We sell toys to kindergartens and family shops, and we want a toy workbench with a vise, a construction set and three tools: hammer, screwdriver and wrench. Children should build on it, take things apart and carry it off themselves.

1. For children from 3 years, indoors, through dry winters and damp summers. EN 71-1 and EN 71-3 apply.
2. Volume: 20,000 sets a year.
3. For our shelf and carton, the bare bench is at most 300 mm long, 165 mm deep and 160 mm high, and at most 220 mm deep over the closed vise.
4. The whole set weighs at most 1.4 kg.
5. A child leaning on the work surface puts 200 N on it. Nothing may break or loosen.
6. The vise opens at least 20 mm, and a child can run it through its full travel in 20 seconds. One finger pushing with 10 N clamps with at least 40 N. It stays tight when let go, cannot come off in play, and survives 2 N m from an adult.
7. The set has at least twelve flat building pieces and five toothed wheels. They join to each other and to the bench at any angle, some by turning and some by hammering.
8. Toothed wheels drive each other on the bench, whichever one the finger turns.
9. Hammered fixings hold with the bench upside down, and come out with 50 N or less.
10. Turned fixings and their tools stand 1 N m.
11. Upside down, the bench is an open box that carries the three tools, with a hold for each hand.
12. Mid-priced: cost matters, but it must feel solid.

The maker is a general toy factory with sawing, routing, turning, drilling, sanding, gluing, painting and packing. It buys mouldings, metal parts, hardware, textiles and print from regular suppliers.

## Design

**A bench that is also a box**

The upside-down use settles the layout. Four legs would need walls between them before they could hold a tool, so I use two end panels joined by a top and two aprons. Upright, that is a bench. Inverted, the top is the floor, the aprons are the sides, and a 76 x 25 mm slot in each panel is a handhold.

The panels are 145 high and 10 thick, and 240 mm of top lies between them: 260 in all. They widen from 150 deep at the top to 164 at the floor, so the flat of the feet reaches almost 2 mm past the top's edges, front and back. With straight panels, their corners rounded by 20, it would end 20 mm inside the front edge, and a hand pressing right on that edge could tip the bench. The work surface is at 130, so the panels stand 15 mm above it. Inverted, the bench rests on them, and a peg left home in the bare top, with its 11 mm cap, clears the floor by 4. Inside, the box is 240 long, 97 wide and 55 deep to the apron edges; the shut vise reaches 30 mm into it on one side. The longest tool, the screwdriver, is 175.

With 28 different shapes to make, moulding everything would mean 28 cavities for 20,000 sets. Wood suits the shop and feels solid. The top and aprons are beech, which takes clean threads for the bolts and the vise. The panels are plywood: the bar beyond the handhold is only 20.5 mm wide, and solid wood with upright grain would be weakest just there.

The top is 13 thick. With 200 N at mid-span the moment is 200 × 240 / 4 = 12 N m. At the weakest section, through a bolt hole and a peg seat, 121.5 mm of width remains, so the stress is 12,000 / (121.5 × 13² / 6) = 3.5 MPa without counting the aprons. Beech takes many times that. Eight 3 x 30 wood screws, the only catalogue parts, hold the panels. A load at a front corner puts 200 × 132.5 / 115 / 2 = 115 N on each of that panel's two front ones.

**Getting the vise to lock and stay on**

A cam lever would be quicker than a screw. For 20 mm of travel it needs 10 mm of eccentricity, and to stay locked at a friction of 0.3 it needs a radius of 10 / 0.3 = 33 mm. A 67 mm disc in front of a 13 mm jaw makes the bench 237 deep, over the 220 allowed. A screw fits.

The spindle is beech, threaded 16 x 3, and turns in the front apron. The jaw opens 25 mm in 8.3 turns, about 17 seconds at two seconds a turn; a 2 mm pitch would need 25. The apron is 18 thick where the rear one is 13, which gives six turns of thread, still fully engaged at full opening. The lead angle is about 4 degrees against a friction angle near 17, so the screw holds itself.

The spindle head pushes the jaw through its shoulder. At a friction of 0.3 the thread costs about 3.0 mm of effective lever and the shoulder 3.3. A finger at 60 mm on the 128 mm tommy bar gives 10 × 60 / 6.3 = 95 N. An adult's 2 N m gives about 320 N.

Two beech rods, 9.9 mm in 10.3 mm holes, keep the jaw from turning. The apron is set back 11 mm under the top, so I fill that step with a fixed jaw. It makes a flat clamping face 59 high with the top's edge and lengthens the rod guide to 29 mm. The jaw can rock 0.4 / 29, or 0.8 degrees. Heads on the rods meet the apron at full opening, so the jaw cannot come off. A collar glued on the spindle behind the jaw draws it open.

**Two ways of fixing things**

Six holes threaded 12 x 2.5 run along the middle of the top at 37.5 mm. Beech bolts go into them or into square nuts. The pitch is coarse so that it survives tumbling and paint, and the male flanks are cut 0.6 under size, because damp wood swells. At 1 N m the bolt's core, about 8.9 mm, sees 16 × 1000 / (π × 8.9³) = 7.2 MPa in torsion, against roughly 12 for beech.

For the hammer I first consider a solid wooden peg. Its fit would have to be held to hundredths, while a 16.5 mm seat in beech moves about 0.14 mm either way with the seasons. The peg swells too, and along the top's grain the seat does not follow, so it would jam in summer and work loose in winter. So the peg is a hollow, slit ABS moulding whose halves spring. Across the slit it is 16.8 to 16.9, so 0.3 to 0.4 over its seat.

Flat pieces are all 5 mm plywood, with 13 mm openings for bolts and 17 mm ones for pegs. There are fourteen strips in five patterns, 30 wide, so that a 27 mm peg cap does not overhang them. Friction under a tightened bolt head holds any angle; on a peg, a piece can still turn.

**Wheels that mesh on the holes**

Small wheels have 10 teeth and are 45 across, so two of them mesh on neighbouring bolt holes. Large ones have 14 teeth and are 79 across. One extra peg seat lies 55.5 mm from the left rear seat and from the fourth bolt hole, so a large and a small wheel mesh there. Another, in the rear row, lies 73 mm from the third bolt hole, for the two large wheels. The two tooth pitches differ. I compensate with slim straight teeth on the small wheel and crowned flanks on the large one.

**Tools**

The hammer is a beech head on a turned handle. Its claw slips under the rounded lip of a peg cap. The screwdriver blade has a parallel 6 mm tip for the bolts' 6.5 mm slots, since a wedge would ride out. The wrench opens 21 for a 20 mm nut. Its head is ABS, because turning a nut spreads the two prongs, and wood with its grain along them could split from the throat.

**Making it**

- Boards are sawn from planed beech and drilled in jigs, with the grain along the length. Peg seats are reamed.
- Panels and the moving jaw are routed from both sides, so all their outer edges are rounded.
- Strips and wheels are nested on plywood sheets. Wheels are cut out with a 4 mm cutter, so their root radii are 2.2 and 3.
- Round pieces are turned from dowel. Glued shanks are 0.1 under their bores.
- Pegs and wrench heads are moulded, with draft and cored walls.

**Putting it together**

The aprons are glued under the top, then the fixed jaw on the front apron, and the panels are screwed on. The tommy bar is glued into the spindle, the spindle passes through the jaw, and the collar goes on behind. The rods must enter from inside, because of their heads. The vise is screwed in and the rods are glued into the jaw. The tools are glued separately.

**Check against the brief**

1. EN 71: to be tested. Edges are rounded, but those drawn square, as on strips, wheels and nuts, still need sanding; screw heads are sunk. Dry winters and damp summers: missed. The top moves 115 × 0.14 / 16.5 = 1 mm either way between its end screws, which have 0.1 mm of room each, so their panel holes, and those for the aprons, which are glued to the top and move with it, must become slots.
2. 20,000 a year: met; every process above suits it.
3. Size: met, 260 x 164 x 145 against 300 x 165 x 160, and 205 deep against 220 over the closed vise, with the tommy bar turned level for shelf and carton: upright, it would reach 101 + 64 = 165 mm, over the 160 allowed.
4. Mass: not shown yet, 1.37 kg on paper against 1.4. Panels 15 mm thick would add 2 × 208 cm² × 0.5 cm × 0.68 g/cm³ = 141 g and miss it. A sample must be weighed, since beech varies in density and only about 30 g are left, and must show that the 10 mm panels still feel solid. If it is over, lighter boards must be picked.
5. 200 N: met for the top's strength, and against tipping, since the flat of the feet reaches past the top's edges. The screws' hold in end grain must be tested with the load at a front corner. A hand pressing on the vise's jaw, which stands out in front of the feet, can still tip the bench. That stays open: feet under the open jaw would need 113 + 82 = 195 mm of depth, over the 165 allowed, so the buyer must be asked for more.
6. Vise: met on opening (25 mm), locking and staying on. The time, about 17 s, assumes two seconds a turn and is to be tested with children. Clamping is 95 N in line with the screw, and less for work to one side of it. At the jaw's end the rods press on each end of their guides with 60 / 29 = 2.1 times the clamping force, and at a friction of 0.3 about 95 / (1 + 2 × 0.3 × 2.1) = 42 N is left. A 78 mm tommy bar, pushed at 35, would leave only about 25 N there. The 42 N is close and rests on the friction I assumed, so it must be measured. The long bar may slow the turning, and must lie level when the bench is turned over. The 2 N m is to be tested: with work at the jaw's very end I estimate 50 MPa in the rods.
7. Set: met, fourteen strips against twelve and six wheels against five, with bolts and pegs.
8. Meshing: to be tested for two small wheels, and for a large and a small one; rough paint could make them catch when the small one drives. Missed for two large wheels on bolt holes 75 apart, which I expect to catch; their teeth must be reworked for that distance. They run better at 73, set on a slotted strip, or on the third bolt hole and the rear peg seat 73 mm from it. One of the two has a 17 mm opening, too loose on a 12 mm bolt, so it takes that seat. All pairings go into the test.
9. Pegs: to be tested. I estimate 2 to 44 N when home, depending on season and moulding. A peg left in for months will relax, so one goes into the test; if it drops out, its spring must be reworked.
10. 1 N m: not proven. On paper the bolt's core and the blade stay under 12 MPa, the thread's notch not counted. The blade's 6 mm tip sees 1000 / (0.25 × 13 × 6²) = 8.5 MPa; a 4 mm tip would see about 18 and reach 12 at 0.7 N m. A test must show whether it survives, and the bolt heads, the nut and the wrench go into the same test.
11. Carrying: met, with the tommy bar turned level first: pointing down, it would reach 64 − 44 = 20 mm past the panels.
12. Price: not costed; materials, moulds and hours must be priced before release.

One tight spot remains: a front peg passes the spindle with 0.6 mm to spare. Thread play and drilling errors must be summed, and the seat moved if they use it up.

I hold back the release of the model that follows until these changes are made and the tests are passed.

design.py (build123d, millimetres) builds the pieces and their assembly, and ends with product, the parts list, where each made piece names the folder of its shop programs. Its other words: bodies: what moves as one, the first standing still; joins: how the copies of a body hold; joints: a tree, each at 0 in the pose drawn; after: joints that move first; holds_by: the pair that keeps a setting, or hand, or load; stops: copies that meet at the end of a range; loops: pins that close a linkage; order: each copy with the way it comes from, and how far; show: about six seconds of the product at work; comes_out: pulls right out; beside: lies by the product; carries: the load of its use; yearly: how many are made in a year; spec: the ratings, loads, sizes and flows of such a product; turn: leaves its place by turning.

FILE: design.py
"""Wooden toy workbench with a screw vise, a construction set and three tools."""
from math import atan2, cos, degrees, hypot, radians, sin, tan

from build123d import *


# Bench
LENGTH, DEPTH, HEIGHT, WORK_H = 260, 150, 145, 130
PANEL_T, PANEL_CORNER, PANEL_EDGE = 10, 20, 3
FOOT_L, FOOT_CORNER = 164, 5  # the panels widen downwards: the flat of the feet reaches past the top's edges
GRIP_L, GRIP_W, GRIP_H = 76, 25, 33
BOARD_T, BOARD_EDGE, APRON_H, APRON_Y = 13, 1.5, 55, 57.5
FRONT_T = 18  # the front apron is thicker, for the vise's thread
FRONT_SHIFT = (FRONT_T - BOARD_T) / 2
SPAN = LENGTH - 2 * PANEL_T
TOP_Z = WORK_H - BOARD_T / 2
APRON_Z = WORK_H - BOARD_T - APRON_H / 2
SCREW_D, SCREW_L, SCREW_HEAD = 3, 30, 6  # countersunk wood screw 3 x 30
SCREW_CLEAR, SCREW_WELL, SCREW_SINK = 3.2, 7, 2
PILOT_D, PILOT_L = 2.1, 25
SCREWS = [(side * APRON_Y, z) for z in (TOP_Z, APRON_Z) for side in (-1, 1)]

# Holes in the top: a threaded row for bolts, and plain seats for pegs
GRID, PEG_ROW, FRONT_PEG_X, PEG_SEAT = 37.5, 31, 36, 16.5
MESH, MESH_ANGLE = 55.5, radians(9)  # between the axles of a large and a small gear
BOLT_HOLES = [((i - 2.5) * GRID, 0) for i in range(6)]
FRONT_PEG_HOLES = [(side * FRONT_PEG_X, -PEG_ROW) for side in (-1, 1)]
REAR_PEG_HOLES = [(side * 2 * GRID, PEG_ROW) for side in (-1, 1)]
# A gear on this seat meshes with one on the left rear seat or on the fourth bolt hole
MESH_PEG_HOLE = (REAR_PEG_HOLES[0][0] + MESH * cos(MESH_ANGLE), PEG_ROW + MESH * sin(MESH_ANGLE))
# The two large gears mesh on this seat and the third bolt hole
LARGE_MESH = 73
LARGE_PEG_HOLE = (BOLT_HOLES[2][0] + (LARGE_MESH**2 - PEG_ROW**2) ** 0.5, PEG_ROW)
PEG_HOLES = [*FRONT_PEG_HOLES, *REAR_PEG_HOLES, MESH_PEG_HOLE, LARGE_PEG_HOLE]

# Wooden threads
BOLT_PITCH, VISE_PITCH = 2.5, 3  # they are cut, but drawn plain at their major diameter
THREAD_PLAY = 0.6  # a male thread's flanks and round root lie so much under the tapped hole's, and tumbling rounds its crests: room for paint and damp
HOLE_MOUTH = 0.5  # chamfer of tapped holes and seats

# Vise
VISE_X, VISE_OPENING = 53, 25
JAW_L, JAW_H, JAW_CORNER, JAW_EDGE = 120, 58, 3, 2
VISE_Z = WORK_H - JAW_H / 2
OVERHANG = DEPTH / 2 - APRON_Y - BOARD_T / 2
KNOB_D, KNOB_L, KNOB_R = 25, 35, 10
BAR_D, BAR_L, BAR_R, BAR_AT = 12, 128, 5, 20
GLUE_GAP, GUIDE_GAP, RUN_GAP, LEAD_IN, EASE = 0.1, 0.3, 0.5, 1, 0.5
FIXED_L, FIXED_H = 112, 46  # fixed jaw, flush with the top's edge
SPINDLE_D, SPINDLE_L, JAW_BORE = 16, 70, 19
JOURNAL_D, JOURNAL_L = JAW_BORE - RUN_GAP, BOARD_T + RUN_GAP  # its shoulder sets the jaw's end play
KEEPER_D, KEEPER_T, KEEPER_ROOM = 23, 8, 24  # collar that draws the jaw open
SPINDLE_PLAIN = JOURNAL_L + KEEPER_T
ROD_D, ROD_SEAT, ROD_HEAD_D, ROD_HEAD_H = 10, 10, 14, 5  # headed guide rods
ROD_L = ROD_SEAT + VISE_OPENING + OVERHANG + FRONT_T
RODS = [(side * 46, -20) for side in (-1, 1)]  # from the spindle

# Strips and gears
PLY, STRIP_W, BOLT_EYE, PEG_EYE = 5, 30, 13, 17
RED_L, DARK_SLOT = 40, 35
DARK_L = 3 * DARK_SLOT
LINK = (2 * GRID - FRONT_PEG_X, 2 * PEG_ROW)  # a yellow strip spans a front and a rear peg
YELLOW_L, YELLOW_SLOT, YELLOW_SLOT_R = hypot(*LINK), 32, 6.5
# Teeth; radii of the star's points and notches before rounding; radii of the roots and the flanks
LARGE_GEAR = (14, 40, 30.5, 2.2, 18)
SMALL_GEAR = (10, 32, 10, 3, None)
TIP_R = 1.5

# Bolts, nuts and pegs
BOLT_D, HEAD_D, HEAD_H, HEAD_R = 12, 22, 12.5, 2.5
LONG_BOLT, SHORT_BOLT, BOLT_PLAIN, THREAD_LEAD = 60, 30, 4.5, 2
SLOT_W = 6.5
SLOT_SAW, SLOT_DEPTH = 18, 6.5
NUT_W, NUT_L, NUT_EDGE = 20, 30, 1
CAP_D, CAP_H, CAP_R, CAP_LIP = 27, 11, 4.5, 2
NECK_D, NECK_L, PEG_D, SLIT_W, SLIT_FROM = 16.2, 8.5, 16, 1.2, 4.5
PEG_L, PEG_TIP_D = 42, 15.8
GRIP_FROM, GRIP_D, CROWN_AT, CROWN_D = 12, 16.8, 38, 16.9  # across the slit the shank is larger than its seat, also when home on the bare top
WALL, DRAFT, CORE_R = 2.8, 1, 0.8  # coring of the moulded pieces
HUB_D, PEG_BORE, BORE_DRAFT = 17.4, 14, 0.5  # the cap's hub is wider than the crown, which leaves the mould through it

# Tools
HANDLE_D, HANDLE_L, HANDLE_R, HAMMER_L = 24, 100, 3.5, 110
SOCKET_D, SOCKET_L, EYE_L = 15, 30, 18  # bores of the handles and the hammer head
SHANK_L, TENON_L = SOCKET_L - LEAD_IN, EYE_L - LEAD_IN
SHANK_D = SOCKET_D - GLUE_GAP
HAMMER_T, HAMMER_W, HAMMER_POINT, HAMMER_EYE = 28, 36, 72, 23
HAMMER_POLL, HAMMER_BACK_R, HAMMER_BLEND, HAMMER_CORNER, HAMMER_EDGE = 17, 400, 40, 2.5, 2
CLAW_W, CLAW_ROOT, CLAW_NOSE = 20, 39, 1
BLADE_L, BLADE_TAPER, BLADE_FACE_R, BLADE_BLEND = 75, 26, 110, 6
BLADE_TIP_W, BLADE_TIP_T, BLADE_TIP_L, BLADE_CORNER = 13, SLOT_W - RUN_GAP, 5.5, 2.5  # a parallel tip, where a wedge would cam out
COLLAR_D, COLLAR_T = 21, 3.5
WRENCH_D, WRENCH_T, WRENCH_AT, WRENCH_NECK, WRENCH_RIB = 44, 8, 28, 17, 1.8
WRENCH_GAP, WRENCH_THROAT, WRENCH_TIP, WRENCH_EDGE = NUT_W + 1, 18, 2.5, 2  # the jaws reach past the nut's cross hole

ON_BASE = (Align.CENTER, Align.CENTER, Align.MIN)
HANGING = (Align.CENTER, Align.CENTER, Align.MAX)


def rims(part):
    """The edges of the lowest and the highest face."""
    levels = part.edges().group_by(Axis.Z)
    return levels[0] + levels[-1]


def make_end_panel():
    """Lies with its outer face up, the floor edge on the X axis."""
    with BuildPart() as panel:
        with BuildSketch() as outline:
            Polygon((-FOOT_L / 2, 0), (FOOT_L / 2, 0), (DEPTH / 2, HEIGHT), (-DEPTH / 2, HEIGHT), align=None)
            fillet(outline.vertices().group_by(Axis.Y)[-1], PANEL_CORNER)
            fillet(outline.vertices().group_by(Axis.Y)[0], FOOT_CORNER)
            with Locations((0, GRIP_H)):
                SlotOverall(GRIP_L, GRIP_W, mode=Mode.SUBTRACT)
        extrude(amount=PANEL_T)
        fillet(rims(panel), PANEL_EDGE)
        with Locations(Plane.XY.offset(PANEL_T)), Locations(*SCREWS):
            Hole(SCREW_WELL / 2, SCREW_SINK)
        with Locations(Plane.XY.offset(PANEL_T - SCREW_SINK)), Locations(*SCREWS):
            CounterSinkHole(SCREW_CLEAR / 2, SCREW_HEAD / 2, counter_sink_angle=90)
    return panel.part


TOP_PILOTS, FRONT_PILOTS, REAR_PILOTS = [(-APRON_Y, 0), (APRON_Y, 0)], [(0, FRONT_SHIFT)], [(0, 0)]


def board(width, thickness, pilots):
    """A planed board between the end panels, with pilot holes in both ends."""
    with BuildPart() as plank:
        with BuildSketch(Plane.YZ):
            RectangleRounded(width, thickness, BOARD_EDGE)
        extrude(amount=SPAN / 2, both=True)
        for end in (-1, 1):
            with Locations(*[Plane((end * SPAN / 2, *at), z_dir=(end, 0, 0)) for at in pilots]):
                Hole(PILOT_D / 2, PILOT_L)
    return plank.part


def make_top():
    with BuildPart() as top:
        add(board(DEPTH, BOARD_T, TOP_PILOTS))
        with Locations(Plane.XY.offset(BOARD_T / 2)):
            for holes, d in ((BOLT_HOLES, BOLT_D), (PEG_HOLES, PEG_SEAT)):
                with Locations(*holes):
                    CounterSinkHole(d / 2, d / 2 + HOLE_MOUTH, counter_sink_angle=90)
    return top.part


SPINDLE_HOLE = (VISE_X, VISE_Z - APRON_Z)
ROD_HOLES = [(SPINDLE_HOLE[0] + x, SPINDLE_HOLE[1] + y) for x, y in RODS]


def make_front_apron():
    with BuildPart() as apron:
        add(board(APRON_H, FRONT_T, FRONT_PILOTS))
        with Locations((*SPINDLE_HOLE, FRONT_T / 2)):
            CounterSinkHole(SPINDLE_D / 2, SPINDLE_D / 2 + HOLE_MOUTH, counter_sink_angle=90)
        with Locations(*ROD_HOLES):
            Hole((ROD_D + GUIDE_GAP) / 2)
    return apron.part


def make_rear_apron():
    return board(APRON_H, BOARD_T, REAR_PILOTS)


FIXED_Y = JAW_H / 2 - BOARD_T - FIXED_H / 2  # its middle, from the spindle


def make_fixed_jaw():
    """Fills the step between the top's edge and the apron: the work lies flat on it, and the rods run in it."""
    with BuildPart() as jaw:
        with BuildSketch(Plane.YZ), Locations((FIXED_Y, 0)):
            RectangleRounded(FIXED_H, OVERHANG, BOARD_EDGE)
        extrude(amount=FIXED_L / 2, both=True)
        Hole(KEEPER_ROOM / 2)
        with Locations(*RODS):
            Hole((ROD_D + GUIDE_GAP) / 2)
    return jaw.part


def make_jaw():
    """Lies on its clamping face."""
    with BuildPart() as jaw:
        with BuildSketch():
            RectangleRounded(JAW_L, JAW_H, JAW_CORNER)
        extrude(amount=BOARD_T)
        fillet(rims(jaw), JAW_EDGE)
        Hole(JAW_BORE / 2)
        with Locations(*RODS):
            Cylinder(ROD_D / 2, ROD_SEAT, align=ON_BASE, mode=Mode.SUBTRACT)
    return jaw.part


def make_spindle():
    with BuildPart() as spindle:
        Cylinder(KNOB_D / 2, KNOB_L, align=ON_BASE)
        fillet(spindle.edges().sort_by(Axis.Z)[-1], KNOB_R)
        Cylinder(JOURNAL_D / 2, JOURNAL_L, align=HANGING)
        Cylinder((SPINDLE_D - GLUE_GAP) / 2, SPINDLE_L, align=HANGING)
        chamfer(spindle.edges().sort_by(Axis.Z)[0], THREAD_LEAD)
        with Locations(Plane.YZ.shift_origin((0, 0, BAR_AT))):
            Hole(BAR_D / 2)
    return spindle.part


def make_tommy_bar():
    with BuildPart() as bar:
        Cylinder((BAR_D - GLUE_GAP) / 2, BAR_L)
        fillet(rims(bar), BAR_R)
    return bar.part


def make_keeper():
    """Glued against the journal's shoulder; the chamfer leads it on and takes up spare glue."""
    with BuildPart() as keeper:
        Cylinder(KEEPER_D / 2, KEEPER_T, align=HANGING)
        CounterSinkHole(SPINDLE_D / 2, SPINDLE_D / 2 + HOLE_MOUTH, counter_sink_angle=90)
    return keeper.part


def make_guide_rod():
    """Its head meets the apron when the vise is fully open."""
    with BuildPart() as rod:
        Cylinder(ROD_HEAD_D / 2, ROD_HEAD_H, align=HANGING)
        Cylinder((ROD_D - GLUE_GAP) / 2, ROD_L, align=ON_BASE)
        chamfer(rod.edges().sort_by(Axis.Z)[-1], EASE)
    return rod.part


def strip(length, eyes=(), slots=()):
    """Round-ended, with the first end's centre at the origin. eyes: (x, diameter); slots: (from, to)."""
    with BuildPart() as piece:
        with BuildSketch():
            with Locations((length / 2, 0)):
                SlotCenterToCenter(length, STRIP_W)
            for x, d in eyes:
                with Locations((x, 0)):
                    Circle(d / 2, mode=Mode.SUBTRACT)
            for start, end in slots:
                with Locations(((start + end) / 2, 0)):
                    SlotCenterToCenter(end - start, BOLT_EYE, mode=Mode.SUBTRACT)
        extrude(amount=PLY)
    return piece.part


def make_light_blue_strip():
    return strip(3 * GRID, eyes=[(i * GRID, d) for i, d in enumerate((BOLT_EYE, PEG_EYE) * 2)])


def make_dark_blue_strip():
    return strip(DARK_L, slots=[(0, DARK_SLOT), (DARK_L - DARK_SLOT, DARK_L)])


def make_green_strip():
    return strip(2 * GRID, eyes=[(0, PEG_EYE)], slots=[(GRID, 2 * GRID)])


def make_red_strip():
    return strip(RED_L, eyes=[(0, PEG_EYE), (RED_L, PEG_EYE)])


def make_yellow_strip():
    with BuildPart() as piece:
        add(strip(YELLOW_L, eyes=[(0, PEG_EYE), (YELLOW_L, PEG_EYE)]))
        with BuildSketch(), Locations((YELLOW_L / 2, 0)):
            RectangleRounded(YELLOW_SLOT, PEG_EYE, YELLOW_SLOT_R)
        extrude(amount=PLY, mode=Mode.SUBTRACT)
    return piece.part


def polar(r, angle, centre=(0, 0)):
    return centre[0] + r * cos(radians(angle)), centre[1] + r * sin(radians(angle))


def gear(teeth, point, notch, root_r, flank_r, eye):
    """A star with rounded points and notches, and crowned or straight flanks."""
    corners = [polar(notch if i % 2 else point, i * 180 / teeth) for i in range(2 * teeth)]
    with BuildPart() as wheel:
        with BuildSketch() as star:
            with BuildLine():
                for ends in zip(corners, corners[1:] + corners[:1]):
                    RadiusArc(*ends, -flank_r) if flank_r else Line(*ends)
            make_face()
            fillet(star.vertices().sort_by_distance((0, 0, 0))[:teeth], root_r)
            fillet(star.vertices().sort_by_distance((0, 0, 0))[-teeth:], TIP_R)
            Circle(eye / 2, mode=Mode.SUBTRACT)
        extrude(amount=PLY)
    return wheel.part


def make_green_gear():
    return gear(*LARGE_GEAR, PEG_EYE)


def make_orange_gear():
    return gear(*SMALL_GEAR, PEG_EYE)


def make_blue_gear():
    return gear(*LARGE_GEAR, BOLT_EYE)  # runs on a bolt


def make_yellow_gear():
    return gear(*SMALL_GEAR, BOLT_EYE)  # runs on a bolt


def bolt(length):
    """The head stands on z = 0; its slot is plunged with a saw."""
    with BuildPart() as piece:
        Cylinder(HEAD_D / 2, HEAD_H, align=ON_BASE)
        fillet(piece.edges().sort_by(Axis.Z)[-1], HEAD_R)
        Cylinder(BOLT_D / 2, length, align=HANGING)
        chamfer(piece.edges().sort_by(Axis.Z)[0], THREAD_LEAD)
        with BuildSketch(Plane.XZ), Locations((0, HEAD_H - SLOT_DEPTH + SLOT_SAW / 2)):
            Circle(SLOT_SAW / 2)
        extrude(amount=SLOT_W / 2, both=True, mode=Mode.SUBTRACT)
    return piece.part


def make_long_bolt():
    return bolt(LONG_BOLT)


def make_short_bolt():
    return bolt(SHORT_BOLT)


def make_nut():
    """Threaded along its length, across the grain; the cross hole is plain."""
    with BuildPart() as nut:
        with BuildSketch(Plane.XZ):
            RectangleRounded(NUT_W, NUT_L, NUT_EDGE)
        extrude(amount=NUT_W / 2, both=True)
        with Locations(Plane.XY.offset(NUT_L / 2), (-Plane.XY).offset(NUT_L / 2)):
            CounterSinkHole(BOLT_D / 2, BOLT_D / 2 + HOLE_MOUTH, counter_sink_angle=90)
        with Locations(Plane.XZ):
            Hole(BOLT_EYE / 2)
    return nut.part


def peg_bore():
    ceiling = CAP_H - WALL
    corner = (PEG_BORE / 2 - (PEG_L + ceiling) * tan(radians(BORE_DRAFT)), ceiling)
    with BuildPart() as bore:
        with BuildSketch(Plane.XZ) as section:
            Polygon((0, -PEG_L), (PEG_BORE / 2, -PEG_L), corner, (0, ceiling), align=None)
            fillet(section.vertices().sort_by_distance(corner)[0], CORE_R)
        revolve(axis=Axis.Z)
    return bore.part


def make_peg():
    """A hollow, slit shank under a cored cap, whose rim stands on z = 0. Only the crowns of the two halves
    touch the seat; their thin walls give, and the grip rises as the peg is driven home."""
    slope, ceiling = tan(radians(DRAFT)), CAP_H - WALL
    shank = [(NECK_L, PEG_D, PEG_D), (GRIP_FROM, PEG_D, GRIP_D), (CROWN_AT, PEG_D, CROWN_D), (PEG_L, PEG_TIP_D, PEG_TIP_D)]
    with BuildPart() as peg:
        with BuildSketch(Plane.XZ) as section:
            Polygon((0, CAP_H), (0, -NECK_L), (NECK_D / 2, -NECK_L), (NECK_D / 2, 0), (HUB_D / 2, 0), (HUB_D / 2 + ceiling * slope, ceiling),
                    (CAP_D / 2 - WALL - ceiling * slope, ceiling), (CAP_D / 2 - WALL, 0), (CAP_D / 2, 0),
                    (CAP_D / 2 - CAP_H * slope, CAP_H), align=None)
            fillet(section.vertices().group_by(Axis.Y)[-2], CORE_R)
            fillet(section.vertices().group_by(Axis.Y)[-1].sort_by(Axis.X)[-1], CAP_R)
            fillet(section.vertices().sort_by_distance((CAP_D / 2, 0, 0))[0], CAP_LIP)
        revolve(axis=Axis.Z)
        for depth, along, across in shank:
            with BuildSketch(Plane.XY.offset(-depth)):
                Ellipse(along / 2, across / 2)
        loft(ruled=True)
        add(peg_bore(), mode=Mode.SUBTRACT)
        with Locations((0, 0, -SLIT_FROM)):
            Box(CAP_D, SLIT_W, PEG_L, align=HANGING, mode=Mode.SUBTRACT)
    return peg.part


def make_handle():
    """For the wrench and the screwdriver; the socket opens at z = 0."""
    with BuildPart() as handle:
        Cylinder(HANDLE_D / 2, HANDLE_L, align=HANGING)
        fillet(rims(handle), HANDLE_R)
        Hole(SOCKET_D / 2, SOCKET_L)
    return handle.part


def make_hammer_handle():
    with BuildPart() as handle:
        Cylinder(HANDLE_D / 2, HAMMER_L, align=HANGING)
        fillet(handle.edges().sort_by(Axis.Z)[0], HANDLE_R)
        Cylinder(SHANK_D / 2, TENON_L, align=ON_BASE)
        chamfer(handle.edges().sort_by(Axis.Z)[-1], LEAD_IN)
    return handle.part


def hammer_outline(nose=0):
    """The striking face lies on the X axis, the handle's side on the Y axis; the point is sharp, or rounded by nose."""
    with BuildSketch() as side:
        with BuildLine():
            Polyline((-HAMMER_T, HAMMER_POLL), (-HAMMER_T, 0), (0, 0), (0, HAMMER_POINT))
            RadiusArc((-HAMMER_T, HAMMER_POLL), (0, HAMMER_POINT), HAMMER_BACK_R)
        make_face()
        foot, poll, _ = side.vertices().group_by(Axis.Y)
        fillet(foot, HAMMER_CORNER)
        fillet(side.vertices().sort_by_distance(poll[0])[0], HAMMER_BLEND)
        if nose:
            fillet(side.vertices().sort_by(Axis.Y)[-1], nose)
    return side.sketch


def make_hammer_head():
    """The claw's nose wedges under the rounded lip of a peg's cap."""
    with BuildPart() as head:
        extrude(hammer_outline(), amount=HAMMER_W / 2, both=True)
        fillet(rims(head), HAMMER_EDGE)
        extrude(hammer_outline(CLAW_NOSE), amount=HAMMER_W / 2, both=True, mode=Mode.INTERSECT)
        with BuildSketch(Plane.YZ), Locations((CLAW_ROOT + HAMMER_POINT / 2, 0)):
            SlotOverall(HAMMER_POINT, CLAW_W)
        extrude(amount=-HAMMER_T, mode=Mode.SUBTRACT)
        with Locations(Plane.YZ.shift_origin((0, HAMMER_EYE, 0))):
            Hole(SOCKET_D / 2, EYE_L)
    return head.part


def blade_face():
    """What is milled off one side: the tip is parallel where it enters a bolt's slot, then crowned."""
    root = (BLADE_TIP_T / 2, BLADE_L - BLADE_TIP_L)
    with BuildSketch() as waste:
        with BuildLine():
            crown = RadiusArc(root, (SOCKET_D / 2, BLADE_L - BLADE_TAPER), BLADE_FACE_R)
            Polyline(crown @ 1, (SOCKET_D / 2, BLADE_L), (BLADE_TIP_T / 2, BLADE_L), root)
        make_face()
        fillet(waste.vertices().sort_by_distance(root)[0], BLADE_BLEND)
    return waste.sketch


def make_blade():
    """A dowel with a coned end and two milled faces; its rounded corners rest on the slot's curved floor."""
    with BuildPart() as blade:
        with BuildSketch(Plane.XZ) as section:
            Polygon((0, -SHANK_L), (SHANK_D / 2, -SHANK_L), (SHANK_D / 2, BLADE_L - BLADE_TAPER), (BLADE_TIP_W / 2, BLADE_L), (0, BLADE_L), align=None)
            fillet(section.vertices().group_by(Axis.Y)[-1].sort_by(Axis.X)[-1], BLADE_CORNER)
        revolve(axis=Axis.Z)
        with BuildSketch(Plane.XZ):
            add(blade_face())
            mirror(about=Plane.YZ)
        extrude(amount=SOCKET_D, both=True, mode=Mode.SUBTRACT)
    return blade.part

def wrench_plate(height, inset, tip, edge):
    """The drafted outline of the open jaw, drawn in by inset, its upper edge rounded."""
    gap, throat = WRENCH_GAP / 2 + inset, WRENCH_THROAT - inset / cos(radians(30))
    corner = throat + gap * tan(radians(30))
    with BuildPart() as plate:
        with BuildSketch() as outline:
            with Locations((WRENCH_AT, 0)):
                Circle(WRENCH_D / 2 - inset)
            Polygon((throat, 0), (corner, -gap), (2 * WRENCH_D, -gap), (2 * WRENCH_D, gap), (corner, gap), align=None, mode=Mode.SUBTRACT)
            fillet(outline.vertices().group_by(Axis.X)[-1], tip)
        extrude(amount=height)
        draft(plate.faces() - plate.faces().filter_by(Plane.XY), Plane.XY, DRAFT)
        fillet(plate.edges().group_by(Axis.Z)[-1], edge)
    return plate.part

def make_wrench_head():
    """Lies flat along X, parted at z = 0, with the collar's back at the origin."""
    core, pocket = WRENCH_T - WALL, (SHANK_D - WRENCH_RIB) / 2 - WALL
    with BuildPart() as head:
        add(wrench_plate(WRENCH_T / 2, 0, WRENCH_TIP, WRENCH_EDGE))
        mirror(about=Plane.XY)
        with BuildSketch(Plane.YZ.offset(COLLAR_T / 2)):
            SlotOverall(WRENCH_NECK, WRENCH_T - EASE)
        extrude(amount=WRENCH_AT - WRENCH_D / 2 + WALL)
        with BuildSketch():
            Polygon((-SHANK_L, 0), (EASE - SHANK_L, SHANK_D / 2), (0, SHANK_D / 2), (EASE / 2, COLLAR_D / 2),
                    (COLLAR_T - EASE, COLLAR_D / 2), (COLLAR_T, 0), align=None)
        revolve(axis=Axis.X)
        # The underside is cored out, and so are the neck and the shank, on both sides of a rib
        with Locations((0, 0, -WRENCH_T / 2)):
            add(wrench_plate(core, WALL, LEAD_IN, CORE_R), mode=Mode.SUBTRACT)
        with Locations(*[(COLLAR_T + WALL / 2, side * WRENCH_NECK / 5, -WRENCH_T / 2) for side in (-1, 1)]):
            Cone(WALL / 2, WALL / 2 - core * tan(radians(DRAFT)), core, align=ON_BASE, mode=Mode.SUBTRACT)
        for side in (1, -1):
            with BuildSketch(Plane((-EASE / 2, 0, side * SHANK_D / 2), x_dir=(1, 0, 0), z_dir=(0, 0, -side))):
                with GridLocations(0, pocket + WRENCH_RIB, 1, 2):
                    RectangleRounded(SHANK_L - WALL, pocket, EASE, align=(Align.MAX, Align.CENTER))
            extrude(amount=(SHANK_D - WALL) / 2, taper=DRAFT, mode=Mode.SUBTRACT)
    return head.part


def make_screw():
    """A bought countersunk wood screw."""
    with BuildPart() as screw:
        with BuildSketch(Plane.XZ):
            Polygon((0, 0), (0, -SCREW_L), (SCREW_D / 2, 1.2 * SCREW_D - SCREW_L), (SCREW_D / 2, -SCREW_D / 2), (SCREW_HEAD / 2, 0), align=None)
        revolve(axis=Axis.Z)
    return screw.part


# The models that stand on the bench
LEFT_BOLT, GEAR_BOLT = BOLT_HOLES[0], BOLT_HOLES[2]
FRONT_PEG, REAR_PEG = FRONT_PEG_HOLES[1], REAR_PEG_HOLES[1]
FRONT_PEG_UP, REAR_PEG_UP = 25, 29  # caps above the top
LINK_ANGLE = degrees(atan2(LINK[1], LINK[0]))
ARM_ANGLE = -69.5
STACK = polar(DARK_L, ARM_ANGLE, LEFT_BOLT)
FAN, MAST_ANGLE = (129, 177.5), 241
EYE_PLAY = (PEG_EYE - BOLT_D - RUN_GAP) / 2
JAW_Y = -DEPTH / 2 - PLY
BAR_ANGLE = 11

# The tools that lie in front of it
WRENCH_PLACE, WRENCH_HEADING, WRENCH_ROLL = (-118, -107), 41, 24.5
DRIVER_PLACE, DRIVER_HEADING = (-9, -91), 64.5
HAMMER_PLACE, HAMMER_HEADING = (65, -168), -33  # clear of the tommy bar's swing
HAMMER_LEAN = degrees(atan2(HAMMER_EYE - HANDLE_D / 2, HAMMER_L - HANDLE_R))  # until its butt meets the floor


def on_top(at, layer, angle=0):
    """Lying so many plies above the top."""
    return Pos(*at, WORK_H + layer * PLY) * Rot(Z=angle)


def in_fan(layer, angle):
    """Upright on the fan's bolt, so many plies in front of the top's edge."""
    return Plane.XZ.location * Pos(*FAN, DEPTH / 2 + layer * PLY) * Rot(Z=angle)


def in_vise(out):
    """On the spindle's axis, so far in front of the jaw's clamping face."""
    return Plane.XZ.location * Pos(VISE_X, VISE_Z, out - JAW_Y)


def on_floor(at, heading):
    """A tool's handle end, the tool pointing along X."""
    return Pos(*at, HANDLE_D / 2) * Rot(Z=heading)


if __name__ == "__main__":
    panel, screw, rod, peg, nut, handle = make_end_panel(), make_screw(), make_guide_rod(), make_peg(), make_nut(), make_handle()
    light, dark, green, red, yellow = make_light_blue_strip(), make_dark_blue_strip(), make_green_strip(), make_red_strip(), make_yellow_strip()
    yellow_gear, orange_gear, long_bolt, short_bolt = make_yellow_gear(), make_orange_gear(), make_long_bolt(), make_short_bolt()
    ends = [Rot(Z=turn) * Plane.YZ.offset(SPAN / 2).location for turn in (180, 0)]
    along = Rot(Y=90)
    wrench = on_floor(WRENCH_PLACE, WRENCH_HEADING) * Rot(X=WRENCH_ROLL)
    driver = on_floor(DRIVER_PLACE, DRIVER_HEADING)
    hammer = Pos(*HAMMER_PLACE) * Rot(Z=HAMMER_HEADING) * Rot(Y=HAMMER_LEAN) * Rot(X=90)
    assembly = Compound(children=[
        Pos(0, 0, TOP_Z) * make_top(),  # Top-1
        Pos(0, FRONT_SHIFT - APRON_Y, APRON_Z) * Rot(X=90) * make_front_apron(),  # Front apron-1
        Pos(0, APRON_Y, APRON_Z) * Rot(X=90) * make_rear_apron(),  # Rear apron-1
        *[end * panel for end in ends],  # End panel
        *[end * Pos(*at, PANEL_T - SCREW_SINK) * screw for end in ends for at in SCREWS],  # Screw
        in_vise(-PLY - OVERHANG / 2) * make_fixed_jaw(),  # Fixed jaw-1
        in_vise(0) * make_jaw(),  # Jaw-1
        in_vise(BOARD_T) * Rot(Z=BAR_ANGLE) * make_spindle(),  # Spindle-1
        in_vise(BOARD_T + BAR_AT) * Rot(Z=BAR_ANGLE) * along * make_tommy_bar(),  # Tommy bar-1
        in_vise(BOARD_T - JOURNAL_L) * make_keeper(),  # Keeper-1
        *[in_vise(ROD_SEAT - ROD_L) * Pos(*at) * rod for at in RODS],  # Guide rod
        on_top(LEFT_BOLT, 0, ARM_ANGLE) * dark,  # Dark blue strip-1
        on_top(GEAR_BOLT, 0, 5) * make_blue_gear(),  # Blue gear-1
        on_top(LEFT_BOLT, 1) * green,  # Green strip-1
        on_top(GEAR_BOLT, 2, 3) * yellow_gear,  # Yellow gear-1
        on_top(LEFT_BOLT, 2, 82) * short_bolt,  # Short bolt-1
        on_top(GEAR_BOLT, 3, 35) * short_bolt,  # Short bolt-2
        on_top(STACK, 3, -15) * long_bolt,  # Long bolt-1
        on_top(STACK, 2, 21) * yellow_gear,  # Yellow gear-2
        on_top(polar(3 * GRID, 222, STACK), 1, 42) * light,  # Light blue strip-1
        on_top(STACK, -1, 247) * red,  # Red strip-1
        on_top(STACK, -2, 22) * orange_gear,  # Orange gear-1
        on_top(STACK, -3, -54) * green,  # Green strip-2
        on_top(STACK, -3, -14) * Pos(0, 0, -NUT_L / 2) * nut,  # Green nut-1
        on_top(FRONT_PEG, 0, LINK_ANGLE) * yellow,  # Yellow strip-1
        on_top(FRONT_PEG, 1, 6) * orange_gear,  # Orange gear-2
        on_top(REAR_PEG, 1, -7) * make_green_gear(),  # Green gear-1
        on_top(REAR_PEG, 2, 123) * green,  # Green strip-3
        on_top(REAR_PEG, 3, 70) * red,  # Red strip-2
        Pos(*FRONT_PEG, WORK_H + FRONT_PEG_UP) * Rot(Z=-80) * peg,  # Peg-1
        Pos(*REAR_PEG, WORK_H + REAR_PEG_UP) * peg,  # Peg-2
        in_fan(2, 5) * long_bolt,  # Long bolt-2
        in_fan(1, 148) * light,  # Light blue strip-2
        in_fan(0, MAST_ANGLE) * dark,  # Dark blue strip-2
        in_fan(-1, 234) * red,  # Red strip-3
        in_fan(-2, 99.5) * Pos(-EYE_PLAY, 0) * yellow,  # Yellow strip-2
        in_fan(-3, -2) * red,  # Red strip-4
        in_fan(-4, -62.5) * Pos(-EYE_PLAY, 0) * yellow,  # Yellow strip-3
        in_fan(-4, -10) * Pos(0, 0, -NUT_L / 2) * nut,  # Yellow nut-1
        wrench * along * handle,  # Wrench handle-1
        wrench * make_wrench_head(),  # Wrench head-1
        driver * along * handle,  # Screwdriver handle-1
        driver * along * Rot(Z=90) * make_blade(),  # Blade-1
        hammer * make_hammer_head(),  # Hammer head-1
        hammer * Pos(0, HAMMER_EYE) * Rot(Y=-90) * make_hammer_handle(),  # Hammer handle-1
    ])

RED, GREEN, YELLOW, ORANGE = "#df2426 paint", "#9fd42f paint", "#f8ce05 paint", "#f9961a paint"
SKY, BLUE, NAVY, BEIGE = "#5aa3d8 paint", "#1c8ccd paint", "#24389c paint", "#d3a181 plastic"


def made(folder, material, finish, **more):
    return {"folder": folder, "material": material, "finish": finish, **more}


def thread(male, d, pitch, start, end, at=(0, 0)):
    return {"male": male, "d": d, "pitch": pitch, "from": [*at, start], "to": [*at, end]}


def put(*copies, way=(0, 0, 1), travel=70):
    return {"put": list(copies), "from": list(way), "travel": travel}


def pivot(name, at, **more):
    return {"name": name, "type": "hinge", "on": "bench", "moves": name, "at": [*at, WORK_H], "axis": [0, 0, 1], **more}


FRONT, BACK, DOWN = (0, -1, 0), (0, 1, 0), (0, 0, -1)
NUT_THREAD = [thread(False, BOLT_D, BOLT_PITCH, -NUT_L / 2, NUT_L / 2)]
MAST_WAY = [-cos(radians(MAST_ANGLE)), 0, -sin(radians(MAST_ANGLE))]
FAN_BEHIND = ["Red strip-3", "Yellow strip-2", "Red strip-4", "Yellow strip-3", "Yellow nut-1"]
DEG_PER_MM, SLACKEN, FAN_OUT = 360 / VISE_PITCH, 120, 90
FRONT_PEG_HOME, REAR_PEG_HOME = 2 * PLY - FRONT_PEG_UP, 4 * PLY - REAR_PEG_UP

product = {
    "name": "Wooden toy workbench",
    "yearly": 20000,
    "pieces": {
        "Top": made("top", "beech", "beech", threads=[thread(False, BOLT_D, BOLT_PITCH, -BOARD_T / 2, BOARD_T / 2, at) for at in BOLT_HOLES]),
        "Front apron": made("front_apron", "beech", "beech", threads=[thread(False, SPINDLE_D, VISE_PITCH, -FRONT_T / 2, FRONT_T / 2, SPINDLE_HOLE)]),
        "Rear apron": made("rear_apron", "beech", "beech"),
        "End panel": made("end_panel", "plywood", RED),
        "Screw": {"bought": f"WOOD {SCREW_D}x{SCREW_L}", "finish": RED},  # zinc-plated, only the head is painted
        "Fixed jaw": made("fixed_jaw", "beech", "beech"),
        "Jaw": made("jaw", "beech", "beech"),
        "Spindle": made("spindle", "beech", BLUE, threads=[thread(True, SPINDLE_D, VISE_PITCH, -SPINDLE_L, -SPINDLE_PLAIN)]),
        "Tommy bar": made("tommy_bar", "beech", "beech"),
        "Keeper": made("keeper", "beech", "beech"),
        "Guide rod": made("guide_rod", "beech", "beech"),
        "Light blue strip": made("light_blue_strip", "plywood", SKY),
        "Dark blue strip": made("dark_blue_strip", "plywood", NAVY),
        "Green strip": made("green_strip", "plywood", GREEN),
        "Red strip": made("red_strip", "plywood", RED),
        "Yellow strip": made("yellow_strip", "plywood", YELLOW),
        "Blue gear": made("blue_gear", "plywood", SKY),
        "Green gear": made("green_gear", "plywood", GREEN),
        "Yellow gear": made("yellow_gear", "plywood", YELLOW),
        "Orange gear": made("orange_gear", "plywood", ORANGE),
        "Long bolt": made("long_bolt", "beech", RED, threads=[thread(True, BOLT_D, BOLT_PITCH, -LONG_BOLT, -BOLT_PLAIN)]),
        "Short bolt": made("short_bolt", "beech", BLUE, threads=[thread(True, BOLT_D, BOLT_PITCH, -SHORT_BOLT, -BOLT_PLAIN)]),
        "Green nut": made("nut", "beech", GREEN, threads=NUT_THREAD),
        "Yellow nut": made("nut", "beech", YELLOW, threads=NUT_THREAD),
        "Peg": made("peg", "ABS", BEIGE),
        "Wrench handle": made("handle", "beech", YELLOW),
        "Wrench head": made("wrench_head", "ABS", BEIGE),
        "Screwdriver handle": made("handle", "beech", GREEN),
        "Blade": made("blade", "beech", "beech"),
        "Hammer head": made("hammer_head", "beech", "beech"),
        "Hammer handle": made("hammer_handle", "beech", RED),
    },
    "bodies": {
        "bench": ["Top-1"],
        "jaw": ["Jaw-1", "Guide rod-1", "Guide rod-2"],
        "spindle": ["Spindle-1", "Tommy bar-1", "Keeper-1"],
        "fan": ["Dark blue strip-2", "Light blue strip-2", "Long bolt-2", *FAN_BEHIND],
        "bolt": ["Short bolt-2"],
        "blue gear": ["Blue gear-1"],
        "yellow gear": ["Yellow gear-1"],
        "orange gear": ["Orange gear-2"],
        "green gear": ["Green gear-1"],
        "green strip": ["Green strip-3"],
        "red strip": ["Red strip-2"],
        "front peg": ["Peg-1"],
        "rear peg": ["Peg-2"],
    },
    "joins": [
        ["Front apron-1", "Top-1", "glue"], ["Rear apron-1", "Top-1", "glue"], ["Fixed jaw-1", "Front apron-1", "glue"],
        ["Guide rod-1", "Jaw-1", "glue"], ["Guide rod-2", "Jaw-1", "glue"],
        ["Tommy bar-1", "Spindle-1", "glue"], ["Keeper-1", "Spindle-1", "glue"],
        ["Wrench head-1", "Wrench handle-1", "glue"], ["Blade-1", "Screwdriver handle-1", "glue"],
        ["Hammer handle-1", "Hammer head-1", "glue"],
    ],
    "joints": [
        # The vise shuts right down only when it is empty
        {"name": "jaw", "type": "slide", "on": "bench", "moves": "jaw", "at": [VISE_X, JAW_Y, VISE_Z], "axis": FRONT, "range": [-PLY, VISE_OPENING - PLY],
         "after": {"fan": FAN_OUT}},
        {"name": "spindle", "type": "screw", "pitch": VISE_PITCH, "on": "bench", "moves": "spindle", "at": [VISE_X, JAW_Y, VISE_Z], "axis": FRONT,
         "range": [-PLY * DEG_PER_MM, (VISE_OPENING - PLY) * DEG_PER_MM], "after": {"fan": FAN_OUT}},
        # The jaw clamps the fan's mast against the top; it comes out when the vise is slackened
        {"name": "fan", "type": "slide", "on": "bench", "moves": "fan", "at": [FAN[0], JAW_Y, FAN[1]], "axis": MAST_WAY, "range": [0, FAN_OUT],
         "after": {"spindle": SLACKEN}, "comes_out": True, "holds_by": ["Dark blue strip-2", "Top-1"]},
        # Every bolt and nut unscrews like this one, and the strips and gears that it clamps then turn and come off
        pivot("bolt", GEAR_BOLT, type="screw", pitch=BOLT_PITCH, range=[0, SHORT_BOLT * 360 / BOLT_PITCH], comes_out=True),
        # No two gears mesh in these models, so a finger turns each one; the orange one can rise as far as its peg's cap
        pivot("blue gear", GEAR_BOLT, after={"bolt": 180}, holds_by=["Green strip-1", "Blue gear-1"]),
        pivot("yellow gear", GEAR_BOLT, after={"bolt": 180}, holds_by=["Short bolt-2", "Yellow gear-1"]),
        pivot("orange gear", FRONT_PEG, type="turn-slide", range={"slide": [0, -FRONT_PEG_HOME], "turn": [-360, 360]}),
        pivot("green gear", REAR_PEG),
        pivot("green strip", REAR_PEG, slack=True),
        pivot("red strip", REAR_PEG, slack=True),
        # The hammer drives a peg home, and fingers or the claw pull it out; its halves press on the seat at every depth
        pivot("front peg", FRONT_PEG, type="slide", range=[FRONT_PEG_HOME, PEG_L - FRONT_PEG_UP], comes_out=True, holds_by=["Peg-1", "Top-1"]),
        pivot("rear peg", REAR_PEG, type="slide", range=[REAR_PEG_HOME, PEG_L - REAR_PEG_UP], comes_out=True, holds_by=["Peg-2", "Top-1"]),
    ],
    "loops": [{"between": ["jaw", "spindle"], "at": [VISE_X, JAW_Y - BOARD_T / 2, VISE_Z], "axis": FRONT}],
    "stops": [
        {"joint": "jaw", "at": -PLY, "between": ["Jaw-1", "Top-1"]},
        {"joint": "jaw", "at": VISE_OPENING - PLY, "between": ["Guide rod-1", "Front apron-1"]},
        {"joint": "front peg", "at": FRONT_PEG_HOME, "between": ["Peg-1", "Orange gear-2"]},
        {"joint": "rear peg", "at": REAR_PEG_HOME, "between": ["Peg-2", "Red strip-2"]},
    ],
    "order": [
        put("Top-1"),
        put("Front apron-1", "Rear apron-1", way=DOWN),
        put("Fixed jaw-1", way=FRONT),
        put("End panel-1", way=(-1, 0, 0)),
        put("End panel-2", way=(1, 0, 0)),
        put(*[f"Screw-{i}" for i in (1, 2, 3, 4)], way=(-1, 0, 0)),
        put(*[f"Screw-{i}" for i in (5, 6, 7, 8)], way=(1, 0, 0)),
        {"group": "vise", "steps": [
            put("Spindle-1"),
            put("Tommy bar-1", way=(cos(radians(BAR_ANGLE)), 0, sin(radians(BAR_ANGLE))), travel=90),
            put("Jaw-1", way=BACK, travel=SPINDLE_L + 5),
            put("Keeper-1", way=BACK)]},
        {"put": ["Guide rod-1", "Guide rod-2"], "path": [[0, 50, 0], [0, 0, -40]]},
        put("@vise", way=FRONT),
        put("Dark blue strip-1", "Blue gear-1", "Yellow strip-1"),
        put("Green strip-1", "Orange gear-2", "Green gear-1"),
        put("Yellow gear-1", "Green strip-3"),
        put("Short bolt-1", "Short bolt-2", "Red strip-2"),
        put("Peg-1", "Peg-2"),
        put("Light blue strip-1"), put("Yellow gear-2"), put("Long bolt-1"),
        *[put(copy, way=DOWN) for copy in ("Red strip-1", "Orange gear-1", "Green strip-2", "Green nut-1")],
        {"group": "fan", "steps": [put("Long bolt-2"), *[put(copy, way=BACK) for copy in ("Light blue strip-2", "Dark blue strip-2", *FAN_BEHIND)]]},
        put("@fan", way=MAST_WAY, travel=FAN_OUT),
        {"group": "wrench", "steps": [put("Wrench handle-1"), put("Wrench head-1", way=(*polar(1, WRENCH_HEADING), 0))]},
        {"group": "screwdriver", "steps": [put("Screwdriver handle-1"), put("Blade-1", way=(*polar(1, DRIVER_HEADING), 0))]},
        {"group": "hammer", "steps": [put("Hammer head-1"), put("Hammer handle-1", way=(*polar(1, HAMMER_HEADING), -tan(radians(HAMMER_LEAN))))]},
        *[put(tool, way=FRONT, travel=100) for tool in ("@wrench", "@screwdriver", "@hammer")],
    ],
    "beside": ["Wrench handle-1", "Wrench head-1", "Screwdriver handle-1", "Blade-1", "Hammer head-1", "Hammer handle-1"],
    "show": [
        {"move": {"bolt": 360}, "seconds": 0.6},
        {"move": {"blue gear": 360, "yellow gear": -360, "orange gear.turn": -360, "green gear": 360, "green strip": 40, "red strip": 90}, "seconds": 1.5},
        {"move": {"bolt": 0, "front peg": FRONT_PEG_HOME, "rear peg": REAR_PEG_HOME}, "seconds": 0.6},
        {"move": {"spindle": SLACKEN}, "seconds": 0.4},
        {"move": {"fan": 80}, "seconds": 0.7},
        {"move": {"spindle": 1620}, "seconds": 1.2},
        {"move": {"spindle": SLACKEN}, "seconds": 1.2},
        {"move": {"fan": 0}, "seconds": 0.7},
        {"move": {"spindle": 0, "front peg": 0, "rear peg": 0}, "seconds": 0.4},
    ],
    "spec": {"grams": 1360, "work": [{"drive": "spindle", "by": "finger", "out": "jaw", "travel": VISE_OPENING, "newtons": 50}],
             "loads": [{"joint": "spindle", "newton_metres": 2}, {"joint": "bolt", "newton_metres": 1}]},
    "carries": [{"on": ["Top-1"], "newtons": 200}],
}
